We are a small workshop that builds moving display figures to order for museums, shops and indoor parks. Customers keep asking for an animatronic giant spider model, and we want one design that we can repeat.

1. Volume: about 50 a year, each in the customer's colours.
2. Size: at least 1.9 m across the legs. Everything, moving, stays within 2.5 m wide, 1.9 m long and 1.0 m high.
3. Movement: the front two pairs of legs, the palps with the fangs, and the abdomen. The moving claws rise at least 140 mm. Legs and abdomen reach 20 cycles a minute, the palps 30.
4. Visitors will touch it. Any limb bears a hand's 100 N from any side, with nothing in its structure above 0.6 of yield.
5. It feels soft, its moving joints are covered, and no guard opens without a tool.
6. When the power goes off, nothing drops.
7. Supply: our control box gives 24 V DC, fused at 8 A, and a start signal, through a keyed three-pole plug rated 9 A. Rated power is 165 W. No mains in the figure.
8. Floor: level concrete, M10 anchors. The base stays within 0.55 m square.
9. Transport: 70 kg at most. It passes a 0.8 m door on its base, with the legs off. A fitter puts the legs back with hand tools.
10. Use: indoors and dry, up to 35 °C, eight hours a day. Each figure runs for 24 hours before it ships.
11. Repair: motors and electronics can be taken out and put back without making a new outside.
12. Cost to make: €5,000 or less, at this volume.

The designer's answer:

**What the brief comes down to**

The hand settles the steel. At the end of a rear leg's core, 0.94 m from its hip, 100 N gives 94 N m, and the leg's own weight adds about 14. For S355 the limit is 0.6 × 355 = 213 MPa. The 8 A fuse and the cost settle how many motors there can be.

**1. A post carries the spider, and the legs hang free**

Standing on its legs would look natural. But when the front four lift, only the rear four are down, and their claws stand about 0.17 and 0.74 m behind the post. The head, the legs' drives and the moving legs lie ahead of them, so it would tip.

- A 30 x 4 mm post stands on a 460 mm square floor frame of 35 mm tube.
- A hand on a third leg bends the post by 100 N × 1.0 m: 100 N m / 1,884 mm³ = 53 MPa. The figure's weight lies about 0.09 m ahead of the post and adds some 45 N m; even 150 N m in all would give only 80 MPa.
- The cross tube under the post has a 3 mm wall, the frame's sides 2 mm.
- Four sleeves take the M10 anchors, whose nuts would otherwise crush the tube.

**2. Four motors, each turning a crank one way**

- A motor on each hip axis fails: a leg needs about 15 N m, and a 50 W wiper gearmotor gives 8.
- One such motor with a crank for each moving leg has the torque. With the abdomen's it makes five, and 5 × 2.1 + 0.6 = 11.1 A blows the fuse.
- Air cylinders would need a compressor that the supply doesn't offer.

So one motor a side pulls two legs from one crank pin. A third lifts the abdomen, and a 15 W motor rocks palps and fangs on one shaft. Rated current is 3 × 2.1 + 0.6 = 6.9 A, or 165 W. Worm gears hold the pose without brakes. Using the same kind of motor three times, and fixing the rear legs, serves the cost.

| Axis | Needed at joint | Lever | Needed at crank | Motor |
|---|---|---|---|---|
| Two legs | 15 N m each | 107 and 120 mm | 290 N × 12 mm = 3.5 N m | 8 N m |
| Palps, fangs | 3.9 N m | 63 mm | 62 N × 11 mm = 0.7 N m | 2 N m |
| Abdomen | 20 N m | 113 mm | 177 N × 12 mm = 2.1 N m | 8 N m |

The leg rods run askew to the legs' planes. The front leg swings 24 / (107 × 0.96) = 0.23 rad, and its claw, 0.70 m out, rises about 160 mm. The second leg's claw rises about 220 mm.

**3. Hips that take a sideways hand**

- A push on a second leg's claw puts 90 N m across its hip. Two flanged PTFE bushes, 22 mm apart at their middles, take 4.1 kN each: 28 MPa over 12 x 12 mm, against 250 static.
- The 12 mm C45 pin sits in a welded fork of 6 mm plate under the hip plate.
- If a rod breaks, the lever falls against the end of its 50 mm window in the plate.
- The rear hips are the same fork with a welded boss. A dowel sets each leg's rise.

A hand on a front claw, with both legs' weight, bends the crank pin by 18 N m at the crank's face: 360 MPa in 8 mm. C45 would fail, so the pin is 42CrMo4, bought quenched and tempered. Beyond its collar the nut, drawn up to 12 N m, adds some 150 MPa to 330: 480, against 0.6 × 900 = 540. The motor's 12 mm shaft sees 30.5 N m / 170 mm³ = 180 MPa, and at its keyway 28.6 N m / 132 mm³ = 217 MPa. C45 allows 204, so these shafts are ordered in quenched and tempered 42CrMo4, which allows at least 450. That may raise the motors' price.

**4. One bent tube in each leg**

Knees and flared rims are sculpture over a 25 x 1.5 mm tube, so a moving leg has one joint.

- The tube slides 70 mm over a 21.6 mm stub and is held by two M6 screws from below. That is how the legs come off for the door.
- The worst section is at the outer screw's hole: 97 N m × 58/70 / 460 mm³ = 175 MPa.
- With a 1 mm wall, the plain tube at the stub's mouth would already reach 97 / 0.435 = 223 MPa.

Fangs have 12 mm rod cores. In a palp, hand and weight would bring such a core to some 220 MPa at the top of the stroke, about 3 % over. So the palps have 14 mm rod: 37.6 N m / 269 mm³ = 140 MPa. Their hubs are 20 mm long, as 16 mm would leave only 1 mm beside the rod's seat.

A sideways hand on a palp bends the cross shaft to about 216 MPa, and at its lever's pin hole to some 23 N m / 64 mm³ = 360 MPa, so that shaft is 42CrMo4 too. So is the palp motor's 8 mm shaft, which sees 644 N × 19.6 mm / 50 mm³ = 252 MPa, and at its flat, in mid-stroke, 625 N × 18.6 mm / 42 mm³ = 277 MPa: about 36 % more than C45 allows.

**5. Soft skin from shared moulds**

Painted glass-fibre shells would be hard on hands and would chip at the thin rims. I use flame-retardant foam under 2 mm of silicone on the limbs and 3 mm on the body. Pigment goes into each batch, so a customer's colours need no new tooling.

Leg root, lower shin and claw are the same on all eight legs, so one pair of moulds for each makes 400 a year. That serves the cost. Rubber boots, caps and a waist collar cover the joints.

**6. Making**

- Frame, keel and waist arm: stock tube, sawn and welded. No press tools.
- Plates: laser-cut S355. Tabs place the fork cheeks and the palp motor's plate for welding; bearing holes are reamed after it.
- Hubs, bosses, cranks and pins: turned.
- Leg cores, palp cores and cages: bent tube and rod. The palp cores are bent hot, as their bends are tight.
- Foams: moulded round a pin or core. The skin cures cold over them in a second mould.
- Boots, caps, collar, spinnerets and fangs: moulded natural rubber.
- Bought: motors, M8 rod ends, bushes, two KFL001 bearings, screws, acrylic eyes.

**7. Leads and board**

The supply lead climbs the post under two ties and enters by a gland. A 100 mm board stands on 50 mm spacers above the palp motor, with a fuse and a current limit for each motor. The abdomen's lead crosses just above the waist pivot, where it hardly flexes. Louvres in the belly hatch let in air, which leaves by the mouth.

**8. Assembly and service**

1. Weld, ream and paint the stand, chassis, hips and cages.
2. Screw the chassis on the post and the eight hips under the plate.
3. Fit the palp shaft, lever and fang hubs.
4. Build the deck on the bench with three motors and five rods; lower it and screw the rods to their levers.
5. Fit the board and the abdomen's frame with its motor and rod; run the bare frame.
6. Fit collar, liner, abdomen, flanks and carapace; seal the seams.
7. Fit fangs, palps and caps, then boots and legs.
8. Run for 24 hours.

For repair, two silicone seams are slit. Four nuts under the belly free the carapace, and four screws the abdomen's upper half. The deck then lifts out whole.

**9. Check against the brief**

The model that follows doesn't yet have the palp motor asked for under 6. It must be in before a figure is released.

1. Volume and colours: met by design; no process needs a larger batch.
2. Size: met. About 2.2 m wide, 1.7 m long with the front legs raised, and under 0.91 m high with the second legs fully raised.
3. Movement: lift met, at 160 mm or more. Speed met on rating, at 20 and 30 rpm; to be tested under load.
4. Hand: met in the legs' tubes, at 175 MPa, and in the palps' cores, at 140 MPa, against 213. Not yet shown in the hip levers: up to 1,170 N × 98 mm / 573 mm³ = 200 MPa leaves 6 % at a welded foot, on an estimated leg weight. The weld must be worked out and a leg weighed, and the 18 mm lever thickened if it falls short. Met by the sums in the motors' shafts, at 217 MPa for the legs and 277 MPa for the palps, and in the palps' cross shaft, at 360 MPa, against at least 450, and in the crank pins, at 480 against 540; the leg motors' shafts are still to be tested. Missed at the palp motor's gear, as 6 shows.
5. Soft, covered, closed: met. The boots fold as the legs rise; their life is to be tested.
6. Power off: missed with a hand on a palp, and otherwise to be tested. It rests on the worms. The hand turns the palps' crank back with 40.6 / 0.063 × 0.011 = 7.1 N m, more than that motor's 6 N m stall torque. The palp motor must be a larger one, whose gear is allowed to hold well over 7.1 N m and whose shaft is at least as strong, but still of 15 W at 30 rpm, since the fuse has nothing to spare. Its room on the deck has to be worked out.
7. Supply: met at 165 W, through a keyed three-pole 9 A plug that also brings the start signal; no mains in the figure. With every motor jammed the limits add up to 3 × 2.4 + 0.8, about 8 A, which leaves the fuse no slack. Whether it carries that at 35 °C has to be worked out; if not, the limits must come down.
8. Floor: met, 460 mm square with four M10 anchors.
9. Transport: door met, 460 mm at the widest. Refitting met: two M6 screws a leg, with a hex key. Mass estimated at 55 to 63 kg; to be weighed.
10. Duty: to be tested. The motor drivers run close to their temperature limit if all motors stay at rated current. Their heat in a 35 °C room must be calculated, and larger drivers or a heat sink fitted if it is too much.
11. Repair: met, but the seams must be sealed again.
12. Cost: not costed; parts and hours must be priced against €5,000 before release. Shared motors, fixed rear legs, shared moulds and stock steel serve it.

design.py (build123d, millimetres) builds the pieces and their assembly, and ends with product, the parts list, where each made piece names the folder of its shop programs. Part 1 of 3:

FILE: design.py
"""Animatronic giant spider: a welded steel frame on a post, four crank drives, foam under a silicone skin.

The origin lies on the floor under the post; +x is the spider's left, and the head points to -y.

No guard opens without a tool. For service, the skin's two seams are slit: the carapace lifts off with its cage after four nuts under the belly are undone,
and the abdomen's upper half after four screws. The deck lifts out with its drives, rods and board, and each leg unplugs."""
import functools
import math

from build123d import *


BASE = (Align.CENTER, Align.CENTER, Align.MIN)
HANG = (Align.CENTER, Align.CENTER, Align.MAX)
SIDES = (1, -1)  # left, right
CLEAR = {4: 4.5, 5: 5.5, 6: 6.6, 10: 11}  # clearance hole of each screw
EDGE = 0.5  # lead-in chamfer on turned ends and bores
SLIP = 0.2  # play of tabs, spigots and glued seats
PRESS = 0.04  # oversize of a bush, pin or spigot in its reamed H7 seat
PLATE, THICK_PLATE = 4, 6
HAND = 100  # N

# Stand
FRAME, FRAME_TUBE, TUBE_WALL, TUBE_CORNER = 460, 35, 2, 3
CROSS_WALL, CROSS_CORNER = 3, 4  # the tube that the post stands on
ANCHOR_PITCH, ANCHOR_SLEEVE, WELD_VENT = 300, 16, 4
POST_D, POST_WALL = 30, 4
POST_PLATE, POST_BOLTS = (80, 92), [(s * 30, y) for s in SIDES for y in (-36, 0, 36)]

# Chassis
FLOOR_Z = 386  # underside of the hip plate
FLOOR_TOP = FLOOR_Z + THICK_PLATE
HIP_PLATE = [(48, -318), (114, -268), (144, -180), (144, -60), (116, 8), (50, 50)]  # corners of its left half
KEEL, KEEL_FRONT, KEEL_REAR = 25, -300, 25
GLAND_AT, GLAND_D = (29, -58), 12
HATCH, HATCH_SCREWS, ACCESS_D = (128, 60, 2), (52, 44), 40
LOUVRE, LOUVRE_PITCH = (30, 5), 8
DECK_Z = 464
DECK_TOP = DECK_Z + PLATE
DECK = [(48, -282), (58, -160), (116, -124), (116, -72)]  # corners of its left half; it leaves the four hip levers open from above
EYE_WINDOW = (18, 32, 4)  # under the palp rod's eye
PILLARS = [(s * x, y) for x, y in ((102, -102), (34, -268)) for s in SIDES]
PILLAR_D, PILLAR_SPIGOT, PILLAR_TAP = 16, 10, 14

# Hips, front to rear: place, heading from +x, rise of the root, roll about the root
HIP_Z = 318
HIPS = [((76, -250), -62, 15, -4), ((98, -178), -25, 17.5, 2), ((102, -102), 15.5, 18.5, 0), ((80, -29), 46.5, 16, 5)]
LEG_LIFTS = [(-1.8, 12.2), (-0.5, 13.8)]  # front and second legs
FLANGE_D, FLANGE_SCREWS, LEVER_WINDOW = 68, (48, 28), (50, 21)
FORK_GAP, CHEEK_W, CHEEK_R, CHEEK_WAIST, TAB = 34.6, 48, 16, (10, 26), 16
HUB_D, HUB_L, HUB_PILOT = 44, 32, 6
DOWEL, DOWEL_R, DOWEL_DEPTH = (4, 14), 17, 8  # sets the rise of a fixed leg
PIN_D, PIN_PLAY, PIN_HEAD, PIN_TAIL, CLIP_D, CLIP_T, CLIP_PLAY = 12, 0.05, (18, 3), 3, 9, 1.1, 0.8
HIP_BUSH = (PIN_D, 14, 12, 20, 1)  # bore, outside, length, flange and its thickness
LEVER_D, LEVER_NOSE, LEVER_ANGLE, LEVERS, LEVER_TAP = 18, (13, 3), 66, (107, 120), 16
STUB_END, STUB_PLAY, STUB_TAP, LEG_SCREWS = 100, 0.4, 12, (60, 88)
CUP_D, CUP_GRIP = 71, 0.6  # the cup is moulded tighter than its flange
NECK_RISE, NECK = 16.5, [(10, 66), (52, 58)]  # its neck round the leg's root, as (x, diameter)
CUP_WALL = (CUP_D - FLANGE_D + CUP_GRIP) / 2
TIE_W, TIE_T, TIE_HEAD = 4.8, 1.2, (5, 7)

# Legs: each core is a chain of (length, turn at its end), from the hip to the claw
CORE_D, CORE_WALL, CORE_BEND, CORE_START = 25, 1.5, 50, 30
ROOT, THIGH, LONG_THIGH, LAST_SHIN, CLAW_CORE = 130, 500, 548, 186, 80
FRONT_SHINS, SHINS = (158, 176), (235, 207)
ELBOW, KNEE, FRONT_KNEE, ANKLE, FRONT_ANKLE = 28, -80, -101, -26, -22
FRONT_LEG = [(ROOT, ELBOW), (THIGH, FRONT_KNEE), (FRONT_SHINS[0], FRONT_ANKLE), (FRONT_SHINS[1], 0), (LAST_SHIN, 0), (CLAW_CORE, 0)]
SECOND_LEG = [(ROOT, ELBOW), (THIGH, KNEE), (SHINS[0], ANKLE), (SHINS[1], 0), (LAST_SHIN, 0), (CLAW_CORE, 0)]
REAR_LEG = [(ROOT, ELBOW), (LONG_THIGH, KNEE), *SECOND_LEG[2:]]
KEEL_TAPER = 0.13  # how much narrower a limb is toward its back
HOOD, HOOD_LIP, PALP_LIP = -48, 12, 3  # lean of the knee's face, and how far the middle of its rim lies past the knee
GLUE_GAP, BORE_MOUTH = 0.15, (3, 24)  # round a core, and a bore's lead-in: how much wider a side, and how long
SOCKET, SOCKETED, SHIN_NECK = 5, ("front middle shin", "middle shin", "lower shin"), (66, 56)  # an oval socket in a square rim clocks the next sleeve
RECESS, PALP_RECESS = (33, 53, 4), (22, 31, 2)  # in that face: half width, half length, and how far toward the belly

# Palps and fangs
PALP_AT = (-326, 432)  # y and z of the cross shaft
PALP_X, PALP_RISE, PALP_ROLL, PALP_SWING = 88, (33, 40), 11.5, (-10.5, 10)
PALP = [(187, -56), (113, -35), (96, -11), (100, 0)]
PALP_HOOD = -38
FANG_X, FANG_RISE, FANG_ROOT = 27, 60, 14
JAW_Y, JAW, JAW_ARCH = -354, (38, 31), (22, 9)  # the lobe over each fang: half length and radius; radius and height of the arch under it
FANG = [(62, -FANG_RISE), (54, 0)]
WIRE_D, WIRE_SEAT, WIRE_BEND, WIRE_PILOT = 12, 12.1, 18, 4
PALP_D, PALP_SEAT, PALP_HUB_L = 14, 14.1, 20  # a palp's core is thicker than a fang's, and its hub longer
SHAFT_D, COLLAR_D, COLLAR_L, FLAT, SET_ANGLE = 12, 30, 16, 1, 75
PALP_BUSH = (SHAFT_D, 16, 8, 22, 2)
PALP_LEVER, PALP_THROW, PALP_CRANK, PALP_ROD_X, PALP_MOTOR_SHAFT = 63, 11, (36, 10), 16, 8
LEVER_HUB, LEVER_T, CROSS_PIN, CROSS_PIN_WALL = 12, 12, 5, 1  # the palp lever
HUB_PIN_L, HUB_PIN_ANGLE = 28, 60  # a palp hub's spring pin, and its angle from the core
PALP_MOTOR_AT, PALP_MOTOR_HOLES = (-236, 492), [(x, y) for x in (-14, 28) for y in (-14, 14)]
CAP_D, CAP_FROM, CAP_TO, PALP_HOLLOW = 46, 56, 107, 54

# Wiper motors, cranks and rods
MOTOR_AT, MOTOR_PCD, MOTOR_BOSS, MOTOR_SHAFT = (48, -100), 50.8, 20, 12
THROW, CRANK, CRANK_OUT, CRANK_LEAD = 12, (40, 12), 23, 27
JOURNAL, PIN_COLLAR, PIN_THREAD, PIN_RELIEF = 7.98, (12, 1.6), 11, (6.4, 2.5)  # crank pins, M8 at the end
WASHER, SUNK_HEAD = (8.4, 16, 1.6), 9  # ISO 7089 M8, and the head of ISO 10642 M4
KEY, KEY_PROUD, KEYWAY = 4, 1.5, 1.8  # DIN 6885, 4 x 4
EYE_D, BALL_D, BALL_W, ROD_END, LOCK_NUT = 24, 16, 12, 36, 4  # DIN ISO 12240-4, M8
SPACER_D, SPACER_BORE, SPACER_SPIGOT = 14, 8.2, (11, 5)
SET_SCREW, CRANK_SCREW, RING_SCREW_L = 10, 12, 5
STUDS = (110, 40, 40, 65)  # front leg, second leg, palps, abdomen

# Waist and abdomen; u runs along the abdomen from the pivot, w upward
WAIST_AT, ABDOMEN_TILT, ABDOMEN_LIFT = (18, 495), 9, (-0.5, 12.5)
WAIST_BALL, WAIST_WIDTH = 55, 76
WAIST_SHAFT, BEARING_PITCH, BEARING_H = (12, 74), 48, 16  # KFL001
HORN, HORN_ANGLE, WAIST_ROD, WAIST_ROD_ANGLE, WAIST_MOTOR_TURN = 115, -22, 115, 57, -12
ARM, ARM_FROM, ARM_TO, ARM_HOLE = 20, -14, 426, 12.1
CAGE_D = 6
BARREL_U, BARREL_R, BARREL_ARC, BARREL_KNUCKLE = 245, 124, 320, 35  # the stringers' centre line
HOOPS_U, BARREL_FROM, BARREL_TURN = (85, 298, 368), 78, 28
THROAT_U, THROAT_R = 26, 50
AIR_D, AIR_INLET_U, AIR_OUTLET_X = 34, 250, 38
CATCH, CATCH_REACH, CATCH_ANGLE, CATCH_WELL = (38, 20), 29, 14, 10  # lugs on the side stringers, and the wells to their screws
COVER_STRIP = (26, 196)  # glued into the upper half, and tapped for those screws
SPINNERET_AT, SPINNERET_D, SPINNERET_L = (84, 392, 82), 38, 100

# Head cage and board
HEAD_Y, SEAM_Z = -174, 515
RIB_R, RIB_ANGLES, RIB_FOOT, RIB_RISE = 130, (14, 166, 252, 288), 404, 118
FOOT_D, FOOT_SOCKET, FOOT_STUD, FOOT_RELIEF = 12, 10, 12.5, (4.6, 2)  # a rib's foot, M6 at the end
RIB_BENDS = [(RIB_RISE, 68, 22), (0, 12, 310)]
BOARD, BOARD_T, BOARD_CORNER, BOARD_Y, BOARD_HOLES, BOARD_HOLE, STANDOFF = 100, 1.6, 4, -195, 90, 3.2, 50
BOARD_SOCKETS, SOCKET_ROW, SOCKET_H = {"right": -38, "palp": -19, "waist": 0, "supply": 19, "left": 38}, 36, 11  # JST VH

# The conduit's way, from the foot of the post over the frame and round the floor, and the lead that leaves it
CONDUIT_D, PLUG_AT = 22, (-455, -545)
LEAD_D, MOTOR_LEAD_D, LEAD_BEND, POST_TIES, ARM_TIE = 6, 5, 19, (160, 260), 54
CONDUIT = [(40, -8, 88), (62, -70, 52), (35, -150, 48), (-50, -188, 50), (-150, -160, 50), (-240, -50, 58), (-292, 130, 45), (-305, 245, 26), (-440, 380, 12),
           (-620, 425, 11), (-800, 372, 11), (-895, 200, 11), (-850, 35, 11), (-700, -20, 11), (-480, -38, 11), (-335, -105, 11), (-252, -215, 11)]

# Skin
SKIN, LIMB_SKIN, FOAM_WALL = 3, 2, 10
# Shells: front, widest place and rear along the body, half width, fullness of the front and of the rear
ABDOMEN, ABDOMEN_UP, ABDOMEN_DOWN = (14, 245, 476, 207, 2.05, 2.2), 163, 174
HEAD, HEAD_UP = (-381, -170, 8, 176, 1.9, 2.2), 76
FLANK = [(FLOOR_TOP, -326, -120, 56, 150, 2.6, 3), (410, -350, -128, 53, 151, 2.2, 2.9), (432, -366, -140, 30, 154, 1.8, 2.8),
         (454, -373, -152, 8, 163, 1.65, 2.5), (484, -379, -164, 6, 173, 1.7, 2.3), (SEAM_Z, *HEAD)]
GROOVE_ANGLE, GROOVE_DEPTH, GROOVE_RIDGE, WRINKLE_HEIGHT, WRINKLE = 56, 7, 5, 4, 21
CREASE_ANGLE, CREASE_FROM, CREASE_DEPTH = 31, -235, 1.5  # round the carapace's shield, back from each cheek
SCALES, SCALE_HEIGHT = (15, 24), 3.5  # pairs of rows, and scales in a row
BUMPS = [(0, -222), (0, -132), (0, -52), *[(s * x, y) for x, y in ((62, -196), (84, -128), (62, -62)) for s in SIDES]]
BUMP_R, BUMP_H = 19, 12
CHEEK_BUMP, CHEEK_BUMP_SIZE = (122, -243), (30, 16)
EYE_AT, EYE_BALL, EYE_H, EYE_RIM, EYE_PAD = (57, -288), 32, 12, 21, 12
EYE_TILT, EYE_LID = 20, 5
MOUTH_W, MOUTH_Z, MOUTH_Y = 104, 454, -354
LINER, LINER_T, LINER_SLOT = [(36, 446), (52, 482), (62, SEAM_Z)], 2, (450, 503)  # closes the mouth behind the fangs: corners of its left half

# Sleeves: rows of (x along the core, z of the middle, depth, width, lean), edge radius at the start and at the end
def thigh_rows(length):
    return [(0, 0, 84, 74, -ELBOW / 2), (70, 0, 86, 75, -8), (length - 170, 0, 80, 70, -22), (length - 72, 1, 84, 73, -40), (length + HOOD_LIP, 5, 102, 86, HOOD)]


def shin_rows(length, lean, depth, width):
    return [(0, 0, depth, width, lean), (length - 130, 0, depth, width + 2, lean / 4), (length - 72, 2, depth + 11, width + 10, 0),
            (length - 30, 3, depth + 31, width + 24, 0), (length, 4, depth + 51, width + 38, 0)]


SLEEVES = {
    "leg root": ([(26, 0, 48, 46, 0), (62, 0, 56, 54, 0), (100, 0, 64, 62, 6), (ROOT, 0, 65, 63, ELBOW / 2)], 0, 10),
    "thigh": (thigh_rows(THIGH), 22, 13),
    "long thigh": (thigh_rows(LONG_THIGH), 22, 13),
    "front upper shin": ([(4, -3, 60, 58, HOOD - FRONT_KNEE), (55, 15, 76, 63, 22), (106, 10, 84, 69, -3), (132, 5, 101, 80, -10), (FRONT_SHINS[0], 0, 126, 96, -15)], 0, 6),
    "upper shin": ([(0, 0, 72, 58, HOOD - KNEE), (70, 12, 77, 62, 12), (160, 4, 86, 67, -6), (205, 1, 105, 79, -11), (SHINS[0], 0, 130, 93, -13)], 0, 6),
    "front middle shin": (shin_rows(FRONT_SHINS[1], -15 - FRONT_ANKLE, 70, 59), 0, 6),
    "middle shin": (shin_rows(SHINS[1], -13 - ANKLE, 72, 59), 0, 6),
    "lower shin": ([(-SOCKET, 0, *SHIN_NECK, 0), *shin_rows(LAST_SHIN, 0, *SHIN_NECK)], 0, 6),
    "claw": ([(-SOCKET, 0, *SHIN_NECK, 0), (0, 0, *SHIN_NECK, 0), (50, -5, 71, 60, 3), (95, 0, 66, 58, 17), (133, 26, 48, 47, 32), (163, 66, 19, 28, 48)], 0, 10),
    "palp thigh": ([(CAP_D / 2, 0, 42, 36, 0), (90, 0, 52, 45, -10), (150, 0, 53, 47, -30), (PALP[0][0] + PALP_LIP, 0, 64, 56, PALP_HOOD)], 10, 6),
    "palp upper shin": ([(0, 0, 44, 38, PALP_HOOD - PALP[0][1]), (45, 5, 48, 42, 0), (85, 2, 58, 52, -14), (PALP[1][0], 0, 80, 68, -18)], 0, 5),
    "palp lower shin": ([(0, 0, 43, 38, -18 - PALP[1][1]), (35, 0, 44, 40, 6), (70, 0, 60, 54, -2), (PALP[2][0], 0, 84, 68, -5)], 0, 5),
    "palp tip": ([(0, 0, 42, 36, -5 - PALP[2][1]), (55, 4, 46, 40, 0), (115, 4, 37, 33, -4), (168, -2, 17, 16, -8)], 0, 6),
    "fang": ([(0, 0, 42, 40, 0), (35, 1, 42, 40, -5), (57, -3, 36, 35, -22), (63, -6, 29, 29, -26), (90, -32, 7, 12, -52)], 6, 4),
}


# ---------------------------------------------------------------- places that follow from the sizes
def polar(radius, angle):
    return Vector(radius * math.cos(math.radians(angle)), radius * math.sin(math.radians(angle)))


def rising(length, angle):
    return polar(length, angle).rotate(Axis.X, 90)


def mirrored(half):
    """The corners of a whole outline, from those of its left half."""
    return [*half, *[(-x, y) for x, y in reversed(half)]]


def grid(pitch_x, pitch_y, x=0, y=0):
    return [(x + a * pitch_x / 2, y + b * pitch_y / 2) for a in SIDES for b in SIDES]


def joints_along(place, chain):
    """Where each run of a core starts: x along the run, z toward the limb's back."""
    places = [place]
    for length, turn in chain[:-1]:
        places.append(places[-1] * Pos(length, 0, 0) * Rot(0, -turn, 0))
    return places


def bends_of(chain, radius, start):
    """A chain of corner-to-corner runs as (straight, angle, radius), the way a bender feeds it."""
    steps, feed = [], -start
    for length, turn in chain:
        feed += length
        if turn:
            tangent = radius * math.tan(math.radians(abs(turn) / 2))
            steps.append((feed - tangent, turn, radius))
            feed = -tangent
    return [*steps, (feed, 0, 0)]


def across(x, y, z, turn=0):
    """A place whose z runs across the body and whose x is turned up from +y."""
    return Plane.YZ.offset(x).location * Pos(y, z) * Rot(0, 0, turn)


ALONG = Rot(0, 90, 0)  # lays a turned piece's axis along x
FLIP = Rot(180, 0, 0)
STUB_D = CORE_D - 2 * CORE_WALL - STUB_PLAY
FLANGE_Z, FORK_SIDE = FLOOR_Z - THICK_PLATE, FORK_GAP / 2 + THICK_PLATE
PILOT_FLOOR = HUB_D / 2 - HUB_PILOT
WIRE_FOOT = COLLAR_D / 2 - WIRE_PILOT
LONG_SPACER = BALL_W + WASHER[2]  # on the waist's pin it takes the place of a ball and the washer
PIN_STACK, PALP_STACK = PIN_COLLAR[1] + LONG_SPACER + BALL_W, PIN_COLLAR[1] + BALL_W  # from a crank's face to its nut
SPACER = CRANK_OUT + PIN_STACK - BALL_W - ARM / 2 - PLATE - KEEL / 2 - THICK_PLATE

# Legs are numbered left, right from the front; the first four move.
hips = [Pos(s * x, y, HIP_Z) * Rot(0, 0, 90 - s * (90 - heading)) for (x, y), heading, _, _ in HIPS for s in SIDES]
roots = [hip * Rot(0, -HIPS[n // 2][2], 0) for n, hip in enumerate(hips)]
stubs = [root * Rot(SIDES[n % 2] * HIPS[n // 2][3], 0, 0) for n, root in enumerate(roots)]
legs = [joints_along(stub, (FRONT_LEG, SECOND_LEG, REAR_LEG, REAR_LEG)[n // 2]) for n, stub in enumerate(stubs)]
levers = [root * Rot(0, 90 - LEVER_ANGLE, 0) for root in roots[:4]]
lever_balls = [lever * Pos(0, 0, LEVERS[n // 2]) for n, lever in enumerate(levers)]
BOSS_DOWELS = [(s, polar(DOWEL_R, 90 - rise)) for s, (_, _, rise, _) in zip(SIDES, HIPS[2:])]  # one shoulder is drilled for the third legs, the other for the fourth
HIP_SCREWS = [(hip * Pos(x, y)).position for hip in hips for x, y in grid(*FLANGE_SCREWS)]

# Each crank is parked a little past the middle between its two levers.
deck_motors = [Pos(s * MOTOR_AT[0], MOTOR_AT[1], DECK_TOP) for s in SIDES]
pulls = [[(ball.position - motor.position).project_to_plane(Plane.XY).normalized() for ball in lever_balls[n::2]] for n, motor in enumerate(deck_motors)]
leg_shafts = [motor * Rot(0, 0, math.degrees(math.atan2((a + b).Y, (a + b).X)) + s * CRANK_LEAD) for s, motor, (a, b) in zip(SIDES, deck_motors, pulls)]
leg_pins = [shaft * Pos(THROW, 0, -CRANK_OUT) for shaft in leg_shafts]
crank_balls = [pin * Pos(0, 0, BALL_W / 2 - PIN_STACK + up) for up in (0, LONG_SPACER) for pin in leg_pins]
MOTOR_BOLTS = [tuple(polar(MOTOR_PCD / 2, a))[:2] for a in (30, 150, 270)]

palp_face = PALP_ROD_X - BALL_W / 2 - PIN_COLLAR[1]  # x of the crank's outer face
CROSS_PIN_X = PALP_ROD_X - BALL_W / 2 - LEVER_T / 2
palp_plate_x = palp_face - PALP_CRANK[1] - 1 - PLATE
palp_shaft = across(palp_face, *PALP_MOTOR_AT, 90) * FLIP
palp_balls = [across(PALP_ROD_X, PALP_MOTOR_AT[0], PALP_MOTOR_AT[1] + PALP_THROW), across(PALP_ROD_X, PALP_AT[0], PALP_AT[1] + PALP_LEVER)]
wire_hubs = [Pos(s * x, *PALP_AT) * Rot(0, 0, -90) * Rot(0, -rise, 0) for x, rises in ((PALP_X, PALP_RISE), (FANG_X, (FANG_RISE,) * 2)) for s, rise in zip(SIDES, rises)]
palps = [joints_along(hub * Rot(s * PALP_ROLL, 0, 0), PALP) for s, hub in zip(SIDES, wire_hubs)]
PALP_SHAFT_L = 2 * PALP_X + PALP_HUB_L
collars = [hub * Rot(turn, 0, 0) for hub, turn in zip(wire_hubs, (90, 90, -90, -90))]  # the palps' pins go in from below, and the fangs' set screws look up and back
hub_pins = [collar * Rot(0, 0, HUB_PIN_ANGLE) * ALONG * Pos(0, 0, -HUB_PIN_L / 2) for collar in collars[:2]]
collar_screws = [collar * Rot(0, 0, -SET_ANGLE) * ALONG for collar in collars[2:]]
PALP_FLATS = [(s * FANG_X, 180 - FANG_RISE - SET_ANGLE) for s in SIDES]  # x, and angle from +y
PALP_PIN_HOLES = [(CROSS_PIN_X, 0), *[(s * PALP_X, 180 - rise - HUB_PIN_ANGLE) for s, rise in zip(SIDES, PALP_RISE)]]

abdomen = Pos(0, *WAIST_AT) * Rot(ABDOMEN_TILT, 0, 0)
HORN_TIP = Vector(WAIST_AT) + polar(HORN, HORN_ANGLE + ABDOMEN_TILT)
WAIST_MOTOR_AT = polar(HORN, HORN_ANGLE) + polar(WAIST_ROD - THROW, WAIST_ROD_ANGLE)
waist_axis = abdomen * across(ARM / 2 + PLATE, WAIST_MOTOR_AT.X, WAIST_MOTOR_AT.Y)
waist_motor, waist_shaft = waist_axis * Rot(0, 0, 90 + WAIST_MOTOR_TURN), waist_axis * Rot(0, 0, WAIST_ROD_ANGLE)
waist_pin = waist_shaft * Pos(THROW, 0, -CRANK_OUT)
horn_pin = across(-KEEL / 2 - THICK_PLATE, HORN_TIP.X, HORN_TIP.Y)
waist_balls = [waist_pin * Pos(0, 0, BALL_W / 2 - PIN_STACK), horn_pin * Pos(0, 0, -SPACER - BALL_W / 2)]
waist_bearings = [Pos(0, *WAIST_AT) * Rot(0, 0, 90 - 90 * s) * across(KEEL / 2 + THICK_PLATE, 0, 0) for s in SIDES]

# Six rods, each from the ball on its crank to the ball on its lever
rod_balls = [*zip(crank_balls, lever_balls), palp_balls, waist_balls]
rod_ends = [Plane(a.position, x_dir=b.position - a.position, z_dir=(b.position - a.position).cross(Plane(pair[0]).z_dir).cross(b.position - a.position)).location
            for pair in rod_balls for a, b in (pair, pair[::-1])]
ROD_LENGTHS = [(b.position - a.position).length for a, b in rod_balls]


def barrel_radius(u, out=0):
    """Radius of the abdomen's cage at u, out from the stringers' centre line."""
    return BARREL_R - BARREL_ARC + math.sqrt((BARREL_ARC + out) ** 2 - (u - BARREL_U) ** 2)


HOOP_RADII = [barrel_radius(u, CAGE_D) for u in HOOPS_U]
STRINGER_RISE = math.degrees(math.asin((BARREL_U - BARREL_FROM) / BARREL_ARC))
KNUCKLE_AT = Vector(BARREL_U, BARREL_R - BARREL_ARC) + polar(BARREL_ARC - BARREL_KNUCKLE, 90 - BARREL_TURN)
STRINGER_BENDS = [(0, -STRINGER_RISE - BARREL_TURN, BARREL_ARC), (0, BARREL_TURN - 90, BARREL_KNUCKLE), (KNUCKLE_AT.Y - ARM / 2, 0, 0)]
SPOKE_U = HOOPS_U[0] + 14
SPOKE_L = round(barrel_radius(SPOKE_U) - ARM / 2) + 3
CROWN_AT = Vector(RIB_R - RIB_BENDS[0][2], RIB_FOOT + RIB_RISE) - polar(RIB_BENDS[1][2] - RIB_BENDS[0][2], RIB_BENDS[0][1])
RIB_END = CROWN_AT + polar(RIB_BENDS[1][2], RIB_BENDS[0][1] + RIB_BENDS[1][1])
BELT_R, CROWN_RING_R = RIB_R + CAGE_D, RIB_END.X - CAGE_D / 2
ribs = [Pos(0, HEAD_Y, 0) * Rot(0, 0, a) * Pos(RIB_R, 0, 0) for a in RIB_ANGLES]
catches = [Pos(s * (BARREL_R - BARREL_ARC), BARREL_U) * Rot(0, 0, 90 - s * (90 - a)) * Pos(BARREL_ARC + CAGE_D / 2 + CATCH_REACH, 0) for s in SIDES for a in (-CATCH_ANGLE, CATCH_ANGLE)]
strips = [Pos(s * catches[0].position.X, BARREL_U) for s in SIDES]
BOARD_POSTS = grid(BOARD_HOLES, BOARD_HOLES, y=BOARD_Y)


# ---------------------------------------------------------------- sculpted shapes
def eased(rows, steps, count):
    """Rows at even steps, on curves that pass through the given ones and never overshoot them."""
    rates = [[(v - u) / h for u, v in zip(a, b)] for a, b, h in zip(rows, rows[1:], steps)]
    slopes = [rates[0], *([2 * p * q / (p + q) if p * q > 0 else 0 for p, q in zip(a, b)] for a, b in zip(rates, rates[1:])), rates[-1]]
    out = []
    for i in range(count):
        s, k = i * sum(steps) / (count - 1), 0
        while k < len(steps) - 1 and s > steps[k]:
            s, k = s - steps[k], k + 1
        t, h = s / steps[k], steps[k]
        out.append([(1 + 2 * t) * (1 - t) ** 2 * a + t * (1 - t) ** 2 * h * p + t * t * (3 - 2 * t) * b + t * t * (t - 1) * h * q
                    for a, b, p, q in zip(rows[k], rows[k + 1], slopes[k], slopes[k + 1])])
    return out


def half_body(arches):
    """The solid under a net of arches that all stand on one plane; the first and the last arch are flat."""
    skin = Face.make_surface_from_array_of_points(arches, tol=0.04, min_deg=3, max_deg=3)
    ends = [min(skin.edges(), key=lambda e: sum((e @ t - a[0]).length * (e @ t - a[-1]).length for t in (0, 1))) for a in (arches[0], arches[-1])]
    chords = [Edge.make_line(e @ 0, e @ 1) for e in ends]
    foot = Face(Wire([*(e for e in skin.edges() if e not in ends), *chords]))
    return Solid(Shell([skin, foot, *(Face(Wire([e, c])) for e, c in zip(ends, chords))]))


def half_carved(arches):
    cuts = [arches[0], arches[-1], [arch[0] for arch in arches] + [arch[-1] for arch in reversed(arches)]]
    for near, far in zip(arches, arches[1:]):
        for j, (a, b, c, d) in enumerate(zip(near, near[1:], far[1:], far)):
            cuts += [(a, b, c), (a, c, d)] if j % 2 else [(a, b, d), (b, c, d)]
    return Solid(Shell([Face(Wire.make_polygon(cut)) for cut in cuts]))


def keeled_arch(top, bottom, width, count):
    """Half a limb's section, from its belly to its back: an oval that is narrower toward the back."""
    middle, up = (top + bottom) / 2, (top - bottom) / 2
    return [middle - up * math.cos(t) + Vector(0, width / 2 * math.sin(t) * (1 + KEEL_TAPER * math.cos(t)), 0) for t in (k * math.pi / count for k in range(count + 1))]


ROUNDING = (0, 0.28, 0.56, 0.84)


def rounded_edge(corner, side, face, radius, cover):
    """Points that round a corner from its side to its end face, which lies back by cover."""
    side, face = side.normalized(), face.normalized()
    angle = math.acos(side.dot(face))
    reach = radius * math.cos((1 - ROUNDING[-1]) * (math.pi - angle))
    centre, out = corner + (side * (cover + reach) + face * radius) / math.sin(angle), (side * math.cos(angle) - face).normalized()
    return [centre + (out * math.cos(t * (math.pi - angle)) - side * math.sin(t * (math.pi - angle))) * radius for t in ROUNDING]


@functools.cache
def sleeve_half(kind, wall=0):
    """The half of a sleeve on +y: its outside, or with wall the foam under its skin."""
    rows, *radii = SLEEVES[kind]
    frames = []
    for x, z, depth, width, lean in rows:
        up = Vector(-depth / 2 * math.tan(math.radians(lean)), 0, depth / 2)
        frames.append([Vector(x, 0, z) + up, Vector(x, 0, z) - up, width, Vector(up.Z, 0, -up.X).normalized()])
    inner = []
    for k, (top, bottom, width, normal) in enumerate(frames):
        before, after = frames[max(k - 1, 0)], frames[min(k + 1, len(frames) - 1)]
        down = (bottom - top).normalized()
        slant = [min(1 / (after[i] - before[i]).normalized().dot(normal), 1.6) for i in (0, 1)]
        inner.append([top + down * wall * slant[0], bottom - down * wall * slant[1], width - 2 * wall, normal])
    for end, radius in zip((0, -1), radii):
        if radius:
            top, bottom, width, normal = inner.pop(end)
            cover = wall + (4 if wall and end and kind.endswith("thigh") else 0)  # the hood's recess stays in the skin
            edges = [rounded_edge(corner, inner[end][i] - corner, other - corner, radius - wall, cover) for i, (corner, other) in enumerate(((top, bottom), (bottom, top)))]
            for t, upper, lower in zip(ROUNDING, *edges):
                inner.insert(len(inner) if end else 0, [upper, lower, width - 2 * (radius - wall) * (1 - math.cos(t * math.pi / 2)), normal])
    steps = [max((b[0] - a[0]).length, (b[1] - a[1]).length) ** 0.6 for a, b in zip(inner, inner[1:])]
    even = eased([(t.X, t.Z, b.X, b.Z, w) for t, b, w, _ in inner], steps, 15 if wall else 70)
    arches = [keeled_arch(Vector(a, 0, b), Vector(c, 0, d), w, 10 if wall else 24) for a, b, c, d, w in even]
    return half_carved(arches) if wall else half_body(arches)


def sleeve_body(kind, wall=0):
    return sleeve_half(kind, wall) + sleeve_half(kind, wall).mirror(Plane.XZ)


def plan(shape, s, inset):
    """A shell's outline at s (0 in front, pi at the rear): its y, and the share of the full width that it has there."""
    front, widest, rear, _, *fullness = shape
    c = math.cos(s)
    reach, n = (widest - front, fullness[0]) if c > 0 else (rear - widest, fullness[1])
    return widest - (reach - inset) * c, max(1 - abs(c) ** n, 0) ** (1 / n)


def dome_point(shape, height, s, turn, inset):
    y, share = plan(shape, s, inset)
    return Vector((shape[3] - inset) * share * math.cos(turn), y, (height - inset) * share * math.sin(turn))


def wrinkles(p):
    """The head's pebbled skin at a point, as a share of its height."""
    waves = [math.cos(2 * math.pi / WRINKLE * p.dot(Vector(math.cos(2.4 * k), math.sin(2.4 * k), 0.3 * k - 0.9).normalized()) + k * k) for k in range(7)]
    return 0.3 + 0.5 * math.tanh(0.9 * sum(waves))


@functools.cache
def abdomen_body(upper, wall=0):
    """Half of the abdomen, dome up: six-sided scales in staggered rows, and on the upper half two furrows, each with a ridge beside it."""
    rows, columns = 16 if wall else 3 * SCALES[0], 2 * SCALES[1]
    first, last = math.acos((ABDOMEN[1] - THROAT_U) / (ABDOMEN[1] - ABDOMEN[0] - wall)), math.pi - 0.12
    furrows = [round(columns * angle / 180) for angle in (GROOVE_ANGLE, 180 - GROOVE_ANGLE)] if upper else []
    arches = [[] for _ in range(rows + 1)]
    for j in range(columns + 1):
        if wall and j % 3 and all(abs(j - furrow) > 1 for furrow in furrows):
            continue
        for i, arch in enumerate(arches):
            loose = not wall and 0 < i < rows and 0 < j < columns
            peak = loose and i % 3 == j % 2
            place = i + loose * (j % 2 / 2 + 0.3 * peak + 0.17 * math.sin(2.3 * i + 1.3 * j * j) - 0.3)
            aside = 0.2 * math.sin(1.1 * i * i + 2.9 * j) * (loose and j not in furrows)
            s, fade = first + (last - first) * place / rows, min(1, 12 * i / rows, 8 - 8 * i / rows)
            ridge = loose and upper and j in (furrows[0] - 1, furrows[1] + 1)
            relief = GROOVE_DEPTH if j in furrows else -GROOVE_RIDGE if ridge else -SCALE_HEIGHT * peak
            arch.append(dome_point(ABDOMEN, ABDOMEN_UP if upper else ABDOMEN_DOWN, s, math.pi * (j + aside) / columns, wall + relief * fade * math.sin(s)))
    return half_carved(arches)


@functools.cache
def carapace_body(wall=0):
    rows, columns = (16, 14) if wall else (62, 46)
    arches = [[] for _ in range(rows + 1)]
    for j in range(columns + 1):
        for i, arch in enumerate(arches):
            loose = not wall and 0 < i < rows and 0 < j < columns
            s, turn = 0.14 + (math.pi - 0.28) * (i + loose * (j % 2 - 0.5) / 2) / rows, math.pi * j / columns
            relief = loose * WRINKLE_HEIGHT * wrinkles(dome_point(HEAD, HEAD_UP, s, turn, 0)) * min(1, i / 8, (rows - i) / 8)
            past_crease = min(j, columns - j) - round(columns * CREASE_ANGLE / 180)
            if loose and past_crease in (0, -1) and plan(HEAD, s, 0)[0] > CREASE_FROM:
                relief = (WRINKLE_HEIGHT if past_crease else -CREASE_DEPTH) * min(1, (rows - i) / 8)
            arch.append(dome_point(HEAD, HEAD_UP, s, turn, wall - relief))
    return half_carved(arches)


@functools.cache
def flank_body(wall=0):
    """The left half of the head and breast, from the hip plate up to the carapace."""
    rows, columns = (11, 26) if wall else (16, 78)
    arches = []
    for i, (z, *shape) in enumerate(eased(FLANK, [b[0] - a[0] for a, b in zip(FLANK, FLANK[1:])], rows + 1)):
        arches.append([])
        for j in range(columns + 1):
            s = math.pi * j / columns
            y, share = plan(shape, s, 0)
            fade = max(0, min(1, (i - 6) / 2, rows - i, (j - 14) / 3, (columns - 14 - j) / 3))  # the breast is smooth
            inset = wall or -WRINKLE_HEIGHT * wrinkles(Vector(shape[3] * share, y, z)) * fade
            y, share = plan(shape, s, inset)
            arches[-1].append(Vector((shape[3] - inset) * share, y, z))
    return half_carved(arches)


def on_carapace(x, y):
    """The plane that touches the carapace above (x, y)."""
    def point(x, y):
        reach = HEAD[1] - HEAD[0] if y < HEAD[1] else HEAD[2] - HEAD[1]
        share = plan(HEAD, math.acos((HEAD[1] - y) / reach), 0)[1]
        return Vector(x, y, HEAD_UP * math.sqrt(share ** 2 - (x / HEAD[3]) ** 2))
    along = point(x, y + 1) - point(x, y - 1)
    return Plane(point(x, y), x_dir=along, z_dir=(point(x + 1, y) - point(x - 1, y)).cross(along))


eye_seats = [Plane(on_carapace(s * EYE_AT[0], EYE_AT[1]).offset(3).location * Rot(0, -EYE_TILT, 0)) for s in SIDES]


# ---------------------------------------------------------------- foam and skin
# The foam is flame-retardant polyurethane with a closed surface. The skin is liquid silicone that cures cold: it is poured along the open mould,
# the foam is laid in with a stretch mesh round it, and the halves are drawn shut slowly by hand, at under 0.01 MPa.
@functools.cache
def sleeve_bore(kind):
    """The room that the steel takes in a sleeve, with its lead-in and the recess of a knee's hood."""
    rows = SLEEVES[kind][0]
    small = kind.startswith(("palp", "fang"))
    end = {"claw": CLAW_CORE + 3, "palp tip": PALP[-1][0] + 3, "fang": FANG[-1][0] - FANG_ROOT + 2}.get(kind, rows[-1][0] + 100)
    r, (flare, lead) = (WIRE_D if kind == "fang" else PALP_D if small else CORE_D) / 2 + GLUE_GAP, BORE_MOUTH
    if kind in ("leg root", "thigh", "long thigh"):  # these go on with their outer ends first
        lip = rows[-1][0] - HOOD_LIP * kind.endswith("thigh")
        wall = [(-100, r), (lip - lead, r), (lip, r + flare), (end, r + flare)]
    else:
        wall = [(-100, r + flare), (rows[0][0] - lead / 2, r + flare), (rows[0][0] + lead / 2, r), (end, r)]
    with BuildPart() as bore:
        with BuildSketch():
            Polygon((-100, 0), (end, 0), *reversed(wall), align=None)
        revolve(axis=Axis.X)
        if kind.endswith("thigh"):
            knee, (wide, long, low) = (rows[-1][0] - PALP_LIP, PALP_RECESS) if small else (rows[-1][0] - HOOD_LIP, RECESS)
            with BuildSketch(Plane((knee, 0, 0), x_dir=(0, 1, 0), z_dir=rising(1, rows[-1][4]))):
                with Locations((0, -low)):
                    Ellipse(wide, long)
            extrude(amount=100, dir=(1, 0, 0))
        if kind in ("thigh", "long thigh", "front upper shin", "upper shin"):  # room for the bend of the knee
            knee, way = (knee, 1) if kind.endswith("thigh") else (0, -1)
            with BuildSketch(Plane.XZ):
                Polygon(*[(knee + way * x, z) for x, z in ((-60, 11), (-60, -12), (-28, -24), (100, -24), (100, 11))][::way], align=None)
            extrude(amount=11, both=True)
    return bore.part


def sleeve_socket(kind):
    depth, width = (size + 2 * GLUE_GAP for size in SHIN_NECK)
    side = [(p.Y, p.Z) for p in keeled_arch(Vector(0, 0, depth / 2), Vector(0, 0, -depth / 2), width, 8)]
    with BuildPart() as socket:
        with BuildSketch(Plane.YZ.offset(SLEEVES[kind][0][-1][0] - SOCKET)):
            with BuildLine():
                Spline(*side, tangents=((1, 0), (-1, 0)))
                mirror(about=Plane.YZ)
            make_face()
        extrude(amount=2 * SOCKET)
    return socket.part


def root_screw_holes():
    with BuildPart() as holes:  # for the leg's two screws
        with Locations(*[(x, 0, 0) for x in LEG_SCREWS]):
            Cylinder(6, 100, align=HANG)
    return holes.part


def make_sleeve_foam(kind):
    with BuildPart() as foam:
        add(sleeve_body(kind, LIMB_SKIN))
        add(sleeve_bore(kind), mode=Mode.SUBTRACT)
        if kind == "leg root":
            add(root_screw_holes(), mode=Mode.SUBTRACT)
        if kind in SOCKETED:
            add(sleeve_socket(kind), mode=Mode.SUBTRACT)
    return foam.part


def make_sleeve_skin(kind):
    with BuildPart() as skin:
        add(sleeve_body(kind))
        add(sleeve_body(kind, LIMB_SKIN), mode=Mode.SUBTRACT)
        add(sleeve_bore(kind), mode=Mode.SUBTRACT)
        if kind == "leg root":
            add(root_screw_holes(), mode=Mode.SUBTRACT)
        if kind in SOCKETED:
            add(sleeve_socket(kind), mode=Mode.SUBTRACT)
    return skin.part


def make_fang():
    with BuildPart() as fang:
        add(sleeve_body("fang"))
        add(sleeve_bore("fang"), mode=Mode.SUBTRACT)
    return fang.part


@functools.cache
def abdomen_room():
    # The barrel that the cage stands in, with a groove for each hoop
    out, knuckle = CAGE_D, KNUCKLE_AT
    with BuildPart() as room:
        with BuildSketch():
            with BuildLine():
                start, turn = Vector(BARREL_FROM - 8, barrel_radius(BARREL_FROM - 8, out)), knuckle + polar(BARREL_KNUCKLE + out, 90 - BARREL_TURN)
                rear = knuckle + polar(BARREL_KNUCKLE + out, 0)
                Polyline(rear, (rear.X, ARM), (ARM_TO + 3, ARM), (ARM_TO + 3, 0), (0, 0), (0, THROAT_R), (THROAT_U + 14, THROAT_R), start)
                RadiusArc(start, turn, BARREL_ARC + out)
                RadiusArc(turn, rear, BARREL_KNUCKLE + out)
            make_face()
            with Locations(*zip(HOOPS_U, HOOP_RADII)):
                with Locations((0, -CAGE_D)):
                    SlotCenterToCenter(2 * CAGE_D, CAGE_D + SLIP, rotation=90)
        revolve(axis=Axis.X)
    return Rot(0, 0, 90) * Rot(-90, 0, 0) * room.part


def spinneret_sockets():
    with BuildPart() as sockets:
        with BuildSketch(Plane.XZ.offset(-SPINNERET_AT[1])):
            with Locations(*[(s * SPINNERET_AT[0], SPINNERET_AT[2]) for s in SIDES]):
                Circle((SPINNERET_D + SLIP) / 2)
        extrude(amount=-140)
    return sockets.part


def strip_pockets():
    with BuildPart() as pockets:
        with BuildSketch():
            with Locations(*strips):
                RectangleRounded(COVER_STRIP[0] + SLIP, COVER_STRIP[1] + SLIP, 8)
        extrude(amount=PLATE, both=True)
    return pockets.solids()


def catch_pockets():  # each with the well that its screw is reached by, from under the belly
    with BuildPart() as pockets:
        with BuildSketch():
            with Locations(*[place * Pos(CATCH[0] / 2 - CATCH_REACH, 0) for place in catches]):
                RectangleRounded(CATCH[0] + 2, CATCH[1] + 2, 4)
        extrude(amount=PLATE, both=True)
        with Locations(*catches):
            Cylinder(CATCH_WELL / 2, 0.7 * ABDOMEN_DOWN, align=BASE)
    return pockets.solids()


def air_ways():
    # For the waist motor's heat: an inlet under the belly, and two outlets in the seam at the tail
    with BuildPart() as ways:
        with Locations((0, AIR_INLET_U, BARREL_R - 20)):
            Cylinder(AIR_D / 2, ABDOMEN_DOWN - BARREL_R + 30, align=BASE)
        with BuildSketch(Plane.XZ.offset(-HOOPS_U[-1] - 20)):
            with GridLocations(2 * AIR_OUTLET_X, 0, 2, 1):
                Circle(AIR_D / 2)
        extrude(amount=-100)
    return ways.solids()


@functools.cache
def abdomen_rooms(upper):
    return [abdomen_room(), *strip_pockets()] if upper else [abdomen_room() + air_ways() + catch_pockets()]


def make_abdomen_foam(upper):
    with BuildPart() as foam:
        add(abdomen_body(upper, SKIN))
        add(abdomen_rooms(upper), mode=Mode.SUBTRACT)
        if upper:
            add(spinneret_sockets(), mode=Mode.SUBTRACT)
    return foam.part


def make_abdomen_skin(upper):
    with BuildPart() as skin:
        add(abdomen_body(upper))
        add(abdomen_body(upper, SKIN), mode=Mode.SUBTRACT)
        add(abdomen_rooms(upper), mode=Mode.SUBTRACT)
        if upper:
            add(spinneret_sockets(), mode=Mode.SUBTRACT)
    return skin.part


def spinneret_body():
    r = SPINNERET_D / 2
    with BuildPart() as body:
        with BuildSketch(Plane.XZ):
            with BuildLine():
                Polyline((0, SPINNERET_L), (0, 0), (r, 0), (r, SPINNERET_L / 2))
                tip = RadiusArc((0, SPINNERET_L), (7, SPINNERET_L - 5), 7.5)
                RadiusArc(tip @ 1, (r, SPINNERET_L / 2), 92)
            make_face()
        revolve(axis=Axis.Z)
    return body.part


def spinneret_room():
    with BuildPart() as room:
        Cone(12, 9, 70, align=BASE)
        fillet(room.edges().sort_by(Axis.Z)[-1], 6)
    return room.part


def make_spinneret():
    with BuildPart() as spinneret:
        add(spinneret_body())
        add(spinneret_room(), mode=Mode.SUBTRACT)
    return spinneret.part


def waist_ball():
    return Pos(0, *WAIST_AT) * Rot(90, 0, 0) * Rot(0, 0, -90) * Solid.make_sphere(WAIST_BALL + SLIP / 2)


@functools.cache
def carapace_room():
    # The dome that the head's cage stands in, with a rebate for its belt
    out, (_, turn, knuckle), (_, _, crown) = CAGE_D / 2 + SLIP, *RIB_BENDS
    rise = RIB_FOOT + RIB_RISE - SEAM_Z
    with BuildPart() as room:
        with BuildSketch(Plane.XZ):
            with BuildLine():
                shoulder = CROWN_AT + polar(crown + out, turn) - Vector(0, SEAM_Z)
                top = (0, CROWN_AT.Y + crown + out - SEAM_Z)
                rebate = CenterArc((BELT_R, CAGE_D / 2), (CAGE_D + SLIP) / 2, 0, 90)
                Polyline(top, (0, -10), ((rebate @ 0).X, -10), rebate @ 0)
                Polyline(rebate @ 1, (RIB_R + out, (rebate @ 1).Y), (RIB_R + out, rise))
                RadiusArc(shoulder, (RIB_R + out, rise), knuckle + out)
                RadiusArc(top, shoulder, crown + out)
            make_face()
        revolve(axis=Axis.Z)
    return Pos(0, HEAD_Y, 0) * room.part


def jaw_lobes(wall=0):
    with BuildPart() as lobes:
        for s in SIDES:
            with BuildSketch(Plane((s * FANG_X, JAW_Y, 0), x_dir=(0, 1, 0), z_dir=(0, 0, 1))):
                Ellipse(JAW[0] - wall, JAW[1] - wall)
                split(bisect_by=Plane.ZX)
            revolve(axis=Axis((s * FANG_X, JAW_Y, 0), (0, 1, 0)), revolution_arc=180)
    return lobes.solids()


def jaw_arches():
    """The room that the fangs rise into."""
    radius, height = JAW_ARCH
    with BuildPart() as arches:
        with Locations(*[Pos(s * FANG_X, JAW_Y - JAW[0], height - radius) * Rot(90 - PALP_SWING[1], 0, 0) for s in SIDES]):
            Cylinder(radius, 2 * JAW[0] - 6)
    return arches.solids()


@functools.cache
def carapace_outside():
    """The carapace with its nine bumps, two cheek swellings, the lobes over the fangs and the lids of the eyes."""
    long, short = CHEEK_BUMP_SIZE
    with BuildPart() as carapace:
        add(carapace_body())
        with Locations(*[on_carapace(x, y).offset(BUMP_H - BUMP_R) for x, y in BUMPS]):
            Sphere(BUMP_R, arc_size1=-30, rotation=(0, 0, 20), align=None)
        for s in SIDES:
            seat = Plane(on_carapace(s * CHEEK_BUMP[0], CHEEK_BUMP[1]).offset(-8).location * Rot(0, 0, -s * 24) * Rot(-90, 0, 0))
            with BuildSketch(seat):
                Ellipse(long, short)
                split(bisect_by=Plane.ZX)
            revolve(axis=Axis(seat.origin, seat.x_dir))
        add(jaw_lobes())
        with Locations(*[seat.offset(EYE_LID) for seat in eye_seats]):
            Cone(EYE_RIM + 17, EYE_RIM - 1, 30, align=HANG)
        with Locations(*eye_seats):
            Cone(EYE_BALL / 2 + SLIP / 2, EYE_BALL / 2 + 3, 2 * EYE_LID, align=BASE, mode=Mode.SUBTRACT)
    return carapace.part


@functools.cache
def carapace_core():
    # The foam's outside, with a pad that each eye is glued to
    with BuildPart() as core:
        add(carapace_body(SKIN))
        add(jaw_lobes(2 * SKIN))
        with Locations(*eye_seats):
            Cone(EYE_PAD + 18, EYE_PAD, 24, align=HANG)
    return core.part


def carapace_rooms():
    return [carapace_room(), Pos(0, 0, -SEAM_Z) * waist_ball(), *jaw_arches()]


def make_carapace_foam():
    with BuildPart() as foam:
        add(carapace_core())
        add(carapace_rooms(), mode=Mode.SUBTRACT)
    return foam.part


def make_carapace_skin():
    with BuildPart() as skin:
        add(carapace_outside())
        add(carapace_core(), mode=Mode.SUBTRACT)
        add([Pos(0, 0, -SEAM_Z) * waist_ball(), *jaw_arches()], mode=Mode.SUBTRACT)
    return skin.part


def mouth():
    with BuildPart() as opening:
        with BuildSketch(Plane.XZ.offset(-MOUTH_Y)):
            with Locations((0, MOUTH_Z + 40)):
                RectangleRounded(MOUTH_W, 80, 20)
        extrude(amount=50)
    return opening.part


def palp_recess():
    """Where a palp's cap lies in the side of the head, with the hole for its shaft."""
    with BuildPart() as recess:
        with BuildSketch(Plane.YZ.offset(CAP_FROM - 2)):
            with Locations((PALP_AT[0] - 20, PALP_AT[1])):
                SlotCenterToCenter(40, CAP_D + 3)
        extrude(amount=CAP_TO - CAP_FROM)
        with BuildSketch(Plane.YZ.offset(FANG_X)):
            with Locations(PALP_AT):
                Circle(SHAFT_D / 2 + 2)
        extrude(amount=CAP_FROM)
    return recess.part


def palp_hollow(wall=0):
    """The dent in the head that a palp's thigh rises into."""
    with BuildPart() as hollow:
        with BuildSketch(Plane((PALP_X, *PALP_AT), x_dir=(1, 0, 0), z_dir=rising(1, max(PALP_RISE) + PALP_SWING[1]).rotate(Axis.Z, -90)).offset(CAP_D / 4 - wall)):
            with Locations((20, 0)):
                SlotCenterToCenter(40, PALP_HOLLOW + 2 * wall)
        extrude(amount=100)
    return hollow.part


def liner_body(thickness):
    with BuildPart() as body:
        with BuildSketch():
            Polygon(*mirrored(LINER), align=None)
        extrude(amount=thickness)
    return body.part


def make_mouth_liner():
    low, high = LINER_SLOT
    with BuildPart() as liner:
        add(liner_body(LINER_T))
        with BuildSketch():
            with Locations(*[(s * FANG_X, (low + high) / 2) for s in SIDES]):
                SlotOverall(high - low, WIRE_D + 2, rotation=90)
        extrude(amount=LINER_T, mode=Mode.SUBTRACT)
    return liner.part


@functools.cache
def flank_rooms():
    # The foam is solid round the mouth, with a flat seat behind it for the liner
    behind = Plane.XZ.offset(-MOUTH_Y)
    return [flank_body(SKIN + FOAM_WALL).split(behind.offset(-LINER_T), Keep.BOTTOM) - palp_hollow(2 * SKIN), behind.offset(-2 * FOAM_WALL) * liner_body(2 * FOAM_WALL)]


@functools.cache
def flank_outside(wall=0):
    return flank_body(wall) - palp_hollow(wall)


def make_flank_foam(side):
    with BuildPart() as foam:
        add(flank_outside(SKIN))
        add(flank_rooms(), mode=Mode.SUBTRACT)
        add([mouth(), palp_recess(), waist_ball()], mode=Mode.SUBTRACT)
        if side < 0:
            mirror(about=Plane.YZ, mode=Mode.REPLACE)
    return foam.part


def make_flank_skin(side):
    with BuildPart() as skin:
        add(flank_outside())
        add(flank_outside(SKIN), mode=Mode.SUBTRACT)
        add([mouth(), palp_recess(), waist_ball()], mode=Mode.SUBTRACT)
        if side < 0:
            mirror(about=Plane.YZ, mode=Mode.REPLACE)
    return skin.part


def collar_body(wall=0):
    with BuildPart() as body:
        with BuildSketch():
            Circle(WAIST_BALL - wall)
            Rectangle(WAIST_WIDTH, WAIST_BALL, align=(Align.CENTER, Align.MIN), mode=Mode.INTERSECT)
        revolve(axis=Axis.X, revolution_arc=180)
    return body.part


def make_waist_collar():
    """Half of the ball that hides the waist's bearings."""
    with BuildPart() as collar:
        add(collar_body())
        add(collar_body(SKIN), mode=Mode.SUBTRACT)
    return collar.part


def hip_cup_body(wall=0):
    with BuildPart() as body:
        Sphere(CUP_D / 2 - wall, arc_size2=0, align=None)
        Cylinder(CUP_D / 2 - wall, FLOOR_Z - HIP_Z, align=BASE)
        (start, wide), (end, narrow) = NECK
        with Locations(Rot(0, 90 - NECK_RISE, 0) * Pos(0, 0, start)):
            Cone(wide / 2 - wall, narrow / 2 - wall, end - start, align=BASE)
    return body.part


def make_hip_cup():
    """A closed boot over the fork and the lever. Its neck hugs the leg's root and rises 13 mm with it, while the thin wall above it folds."""
    with BuildPart() as cup:
        add(hip_cup_body())
        add(hip_cup_body(CUP_WALL), mode=Mode.SUBTRACT)
    return cup.part


def palp_cap_body():
    with BuildPart() as body:
        with Locations((0, 0, CAP_FROM - PALP_X)):
            Cylinder(CAP_D / 2, CAP_TO - CAP_FROM, align=BASE)
        fillet(body.edges().sort_by(Axis.Z)[-1], 18)
    return body.part


def palp_cap_room():
    with BuildPart() as room:
        with Locations((0, 0, PALP_HUB_L / 2)):
            Cylinder((COLLAR_D + SLIP) / 2, 80, align=HANG)
        with BuildSketch(Plane.YZ):
            with Locations((0, -34)):
                SlotCenterToCenter(68, PALP_D + 2, rotation=90)
        extrude(amount=CAP_D / 2 + 2)
    return room.part


def make_palp_cap():
    with BuildPart() as cap:
        add(palp_cap_body())
        add(palp_cap_room(), mode=Mode.SUBTRACT)
    return cap.part

# ---------------------------------------------------------------- sawn tube
def square_tube(size, start, end, wall=TUBE_WALL, corner=TUBE_CORNER):
    with BuildPart() as tube:
        with BuildSketch(Plane.YZ.offset(start)):
            RectangleRounded(size, size, corner)
            RectangleRounded(size - 2 * wall, size - 2 * wall, corner - wall, mode=Mode.SUBTRACT)
        extrude(amount=end - start)
    return tube.part


def make_frame_side():
    middle = (FRAME - FRAME_TUBE) / 2
    with BuildPart() as side:
        add(square_tube(FRAME_TUBE, -FRAME / 2 - 5, FRAME / 2 + 5))
        for s in SIDES:
            split(bisect_by=Plane((s * middle, 0, 0), z_dir=(-s, 1, 0)))
        with Locations((ANCHOR_PITCH / 2, 0, 0)):
            Hole((ANCHOR_SLEEVE + SLIP) / 2)
    return side.part


def make_anchor_sleeve():
    with BuildPart() as sleeve:  # takes an M10 floor anchor, whose nut would crush the frame's tube
        Cylinder(ANCHOR_SLEEVE / 2, FRAME_TUBE, align=BASE)
        Hole(CLEAR[10] / 2)
    return sleeve.part


def make_cross_tube():
    with BuildPart() as tube:
        add(square_tube(FRAME_TUBE, FRAME_TUBE - FRAME / 2, FRAME / 2 - FRAME_TUBE, CROSS_WALL, CROSS_CORNER))
        with Locations((ANCHOR_PITCH / 2, 0, 0)):  # lets the air out while it is welded shut
            Cylinder(WELD_VENT / 2, FRAME_TUBE, align=HANG, mode=Mode.SUBTRACT)
    return tube.part


POST_L = FLOOR_Z - FRAME_TUBE - 3


def make_post():
    with BuildPart() as post:
        Cylinder(POST_D / 2, POST_L, align=BASE)
        Hole(POST_D / 2 - POST_WALL)
    return post.part


def make_keel():
    return square_tube(KEEL, KEEL_FRONT, KEEL_REAR)


def make_waist_arm():
    with BuildPart() as arm:
        add(square_tube(ARM, ARM_FROM, ARM_TO))
        with Locations(Plane.XZ):
            Hole(ARM_HOLE / 2)
    return arm.part


def make_spoke():
    with BuildPart() as spoke:
        Cylinder(CAGE_D / 2, SPOKE_L, align=BASE)
    return spoke.part


# ---------------------------------------------------------------- laser-cut plates
def make_post_plate():
    with BuildPart() as plate:
        with BuildSketch():
            RectangleRounded(*POST_PLATE, 10)
            Circle(POST_D / 2 + SLIP, mode=Mode.SUBTRACT)
            with Locations(POST_BOLTS):
                Circle(CLEAR[6] / 2, mode=Mode.SUBTRACT)
        extrude(amount=THICK_PLATE)
    return plate.part


HATCH_Y = MOTOR_AT[1]
HIP_PLATE_HOLES = [(p.X, p.Y) for p in (*HIP_SCREWS, *(rib.position for rib in ribs))]
HIP_PLATE_TAPS = [*[(x, y, 6) for x, y in POST_BOLTS], *[(x, y, 4) for x, y in grid(*HATCH_SCREWS, y=HATCH_Y)], (*GLAND_AT, GLAND_D)]


def make_hip_plate():
    with BuildPart() as plate:
        with BuildSketch() as outline:
            Polygon(*mirrored(HIP_PLATE), align=None)
            fillet(outline.vertices(), 50)
            with Locations(*[Pos(0, 0, -HIP_Z) * hip for hip in hips[:4]]):
                SlotOverall(*LEVER_WINDOW, mode=Mode.SUBTRACT)  # its end catches the lever if a rod fails
            for places, d in ((HIP_PLATE_HOLES, CLEAR[6]), (PILLARS, PILLAR_SPIGOT + SLIP),
                              ([(s * MOTOR_AT[0], MOTOR_AT[1]) for s in SIDES], ACCESS_D)):  # the rods' balls are looked at and greased here
                with Locations(places):
                    Circle(d / 2, mode=Mode.SUBTRACT)
        extrude(amount=THICK_PLATE)
        for x, y, d in HIP_PLATE_TAPS:
            with Locations((x, y)):
                Hole(d / 2)
    return plate.part


def make_belly_hatch():
    with BuildPart() as hatch:
        with BuildSketch():
            RectangleRounded(*HATCH[:2], 8)
            with Locations(grid(*HATCH_SCREWS)):
                Circle(CLEAR[4] / 2, mode=Mode.SUBTRACT)
            with GridLocations(2 * (MOTOR_AT[0] - 3), LOUVRE_PITCH, 2, 4):  # air for the motors, which leaves by the mouth
                SlotOverall(*LOUVRE, mode=Mode.SUBTRACT)
        extrude(amount=HATCH[2])
    return hatch.part


def make_catch_plate():
    with BuildPart() as plate:
        with BuildSketch() as outline:
            with Locations((-CATCH_REACH, 0)):
                Rectangle(*CATCH, align=(Align.MIN, Align.CENTER))
            fillet(outline.vertices().group_by(Axis.X)[-1], 4)
            Circle(CLEAR[4] / 2, mode=Mode.SUBTRACT)
        extrude(amount=PLATE)
    return plate.part


STRIP_TAPS = [(0, place.position.Y - BARREL_U, 4) for place in catches[:2]]


def make_cover_strip():
    with BuildPart() as strip:
        with BuildSketch():
            RectangleRounded(*COVER_STRIP, 8)
        extrude(amount=PLATE)
        for x, y, d in STRIP_TAPS:
            with Locations((x, y)):
                Hole(d / 2)
    return strip.part


DECK_TAPS = [(x, y, 3) for x, y in BOARD_POSTS]
PALP_TAB_Y, PALP_TAB = PALP_MOTOR_AT[0] + 7, 40


def make_deck():
    with BuildPart() as deck:
        with BuildSketch() as outline:
            Polygon(*mirrored(DECK), align=None)
            fillet(outline.vertices(), 14)
            with Locations(*[(s * MOTOR_AT[0], MOTOR_AT[1]) for s in SIDES]):
                Circle(MOTOR_BOSS / 2 + SLIP, mode=Mode.SUBTRACT)
                with Locations(MOTOR_BOLTS):
                    Circle(CLEAR[6] / 2, mode=Mode.SUBTRACT)
            with Locations(PILLARS):
                Circle(CLEAR[6] / 2, mode=Mode.SUBTRACT)
            with Locations((palp_plate_x + PLATE / 2, PALP_TAB_Y)):
                Rectangle(PLATE + SLIP, PALP_TAB + SLIP, mode=Mode.SUBTRACT)
            with Locations((PALP_ROD_X, PALP_MOTOR_AT[0])):
                RectangleRounded(*EYE_WINDOW, mode=Mode.SUBTRACT)
        extrude(amount=PLATE)
        with Locations(BOARD_POSTS):
            Hole(3 / 2)
    return deck.part


def make_palp_motor_plate():
    foot = DECK_TOP - PALP_MOTOR_AT[1]
    with BuildPart() as plate:
        with BuildSketch() as outline:
            with Locations((PALP_TAB_Y - PALP_MOTOR_AT[0], foot)):
                Rectangle(60, 22.5 - foot, align=(Align.CENTER, Align.MIN))
                fillet(outline.vertices().group_by(Axis.Y)[-1], 5)
                Rectangle(PALP_TAB, PLATE - 1, align=(Align.CENTER, Align.MAX))
            Circle(6 + SLIP, mode=Mode.SUBTRACT)
        extrude(amount=PLATE)
        with Locations([(x, y, PLATE) for x, y in PALP_MOTOR_HOLES]):
            CounterSinkHole(CLEAR[4] / 2, SUNK_HEAD / 2, counter_sink_angle=90)
    return plate.part


def make_waist_motor_plate():
    foot = 4 - ARM / 2 - WAIST_MOTOR_AT.Y
    with BuildPart() as plate:
        with BuildSketch() as outline:
            with Locations((0, foot)):
                Rectangle(72, 36 - foot, align=(Align.CENTER, Align.MIN))
            fillet(outline.vertices().group_by(Axis.Y)[-1], 24)
            Circle(MOTOR_BOSS / 2 + SLIP, mode=Mode.SUBTRACT)
            with Locations(Rot(0, 0, 90 + WAIST_MOTOR_TURN)):
                with Locations(MOTOR_BOLTS):
                    Circle(CLEAR[6] / 2, mode=Mode.SUBTRACT)
        extrude(amount=PLATE)
    return plate.part


WAIST_CHEEK_TAPS, HORN_HOLE = [(WAIST_AT[0] + s * BEARING_PITCH / 2, WAIST_AT[1], 6) for s in SIDES], (HORN_TIP.X, HORN_TIP.Y, SPACER_SPIGOT[0])
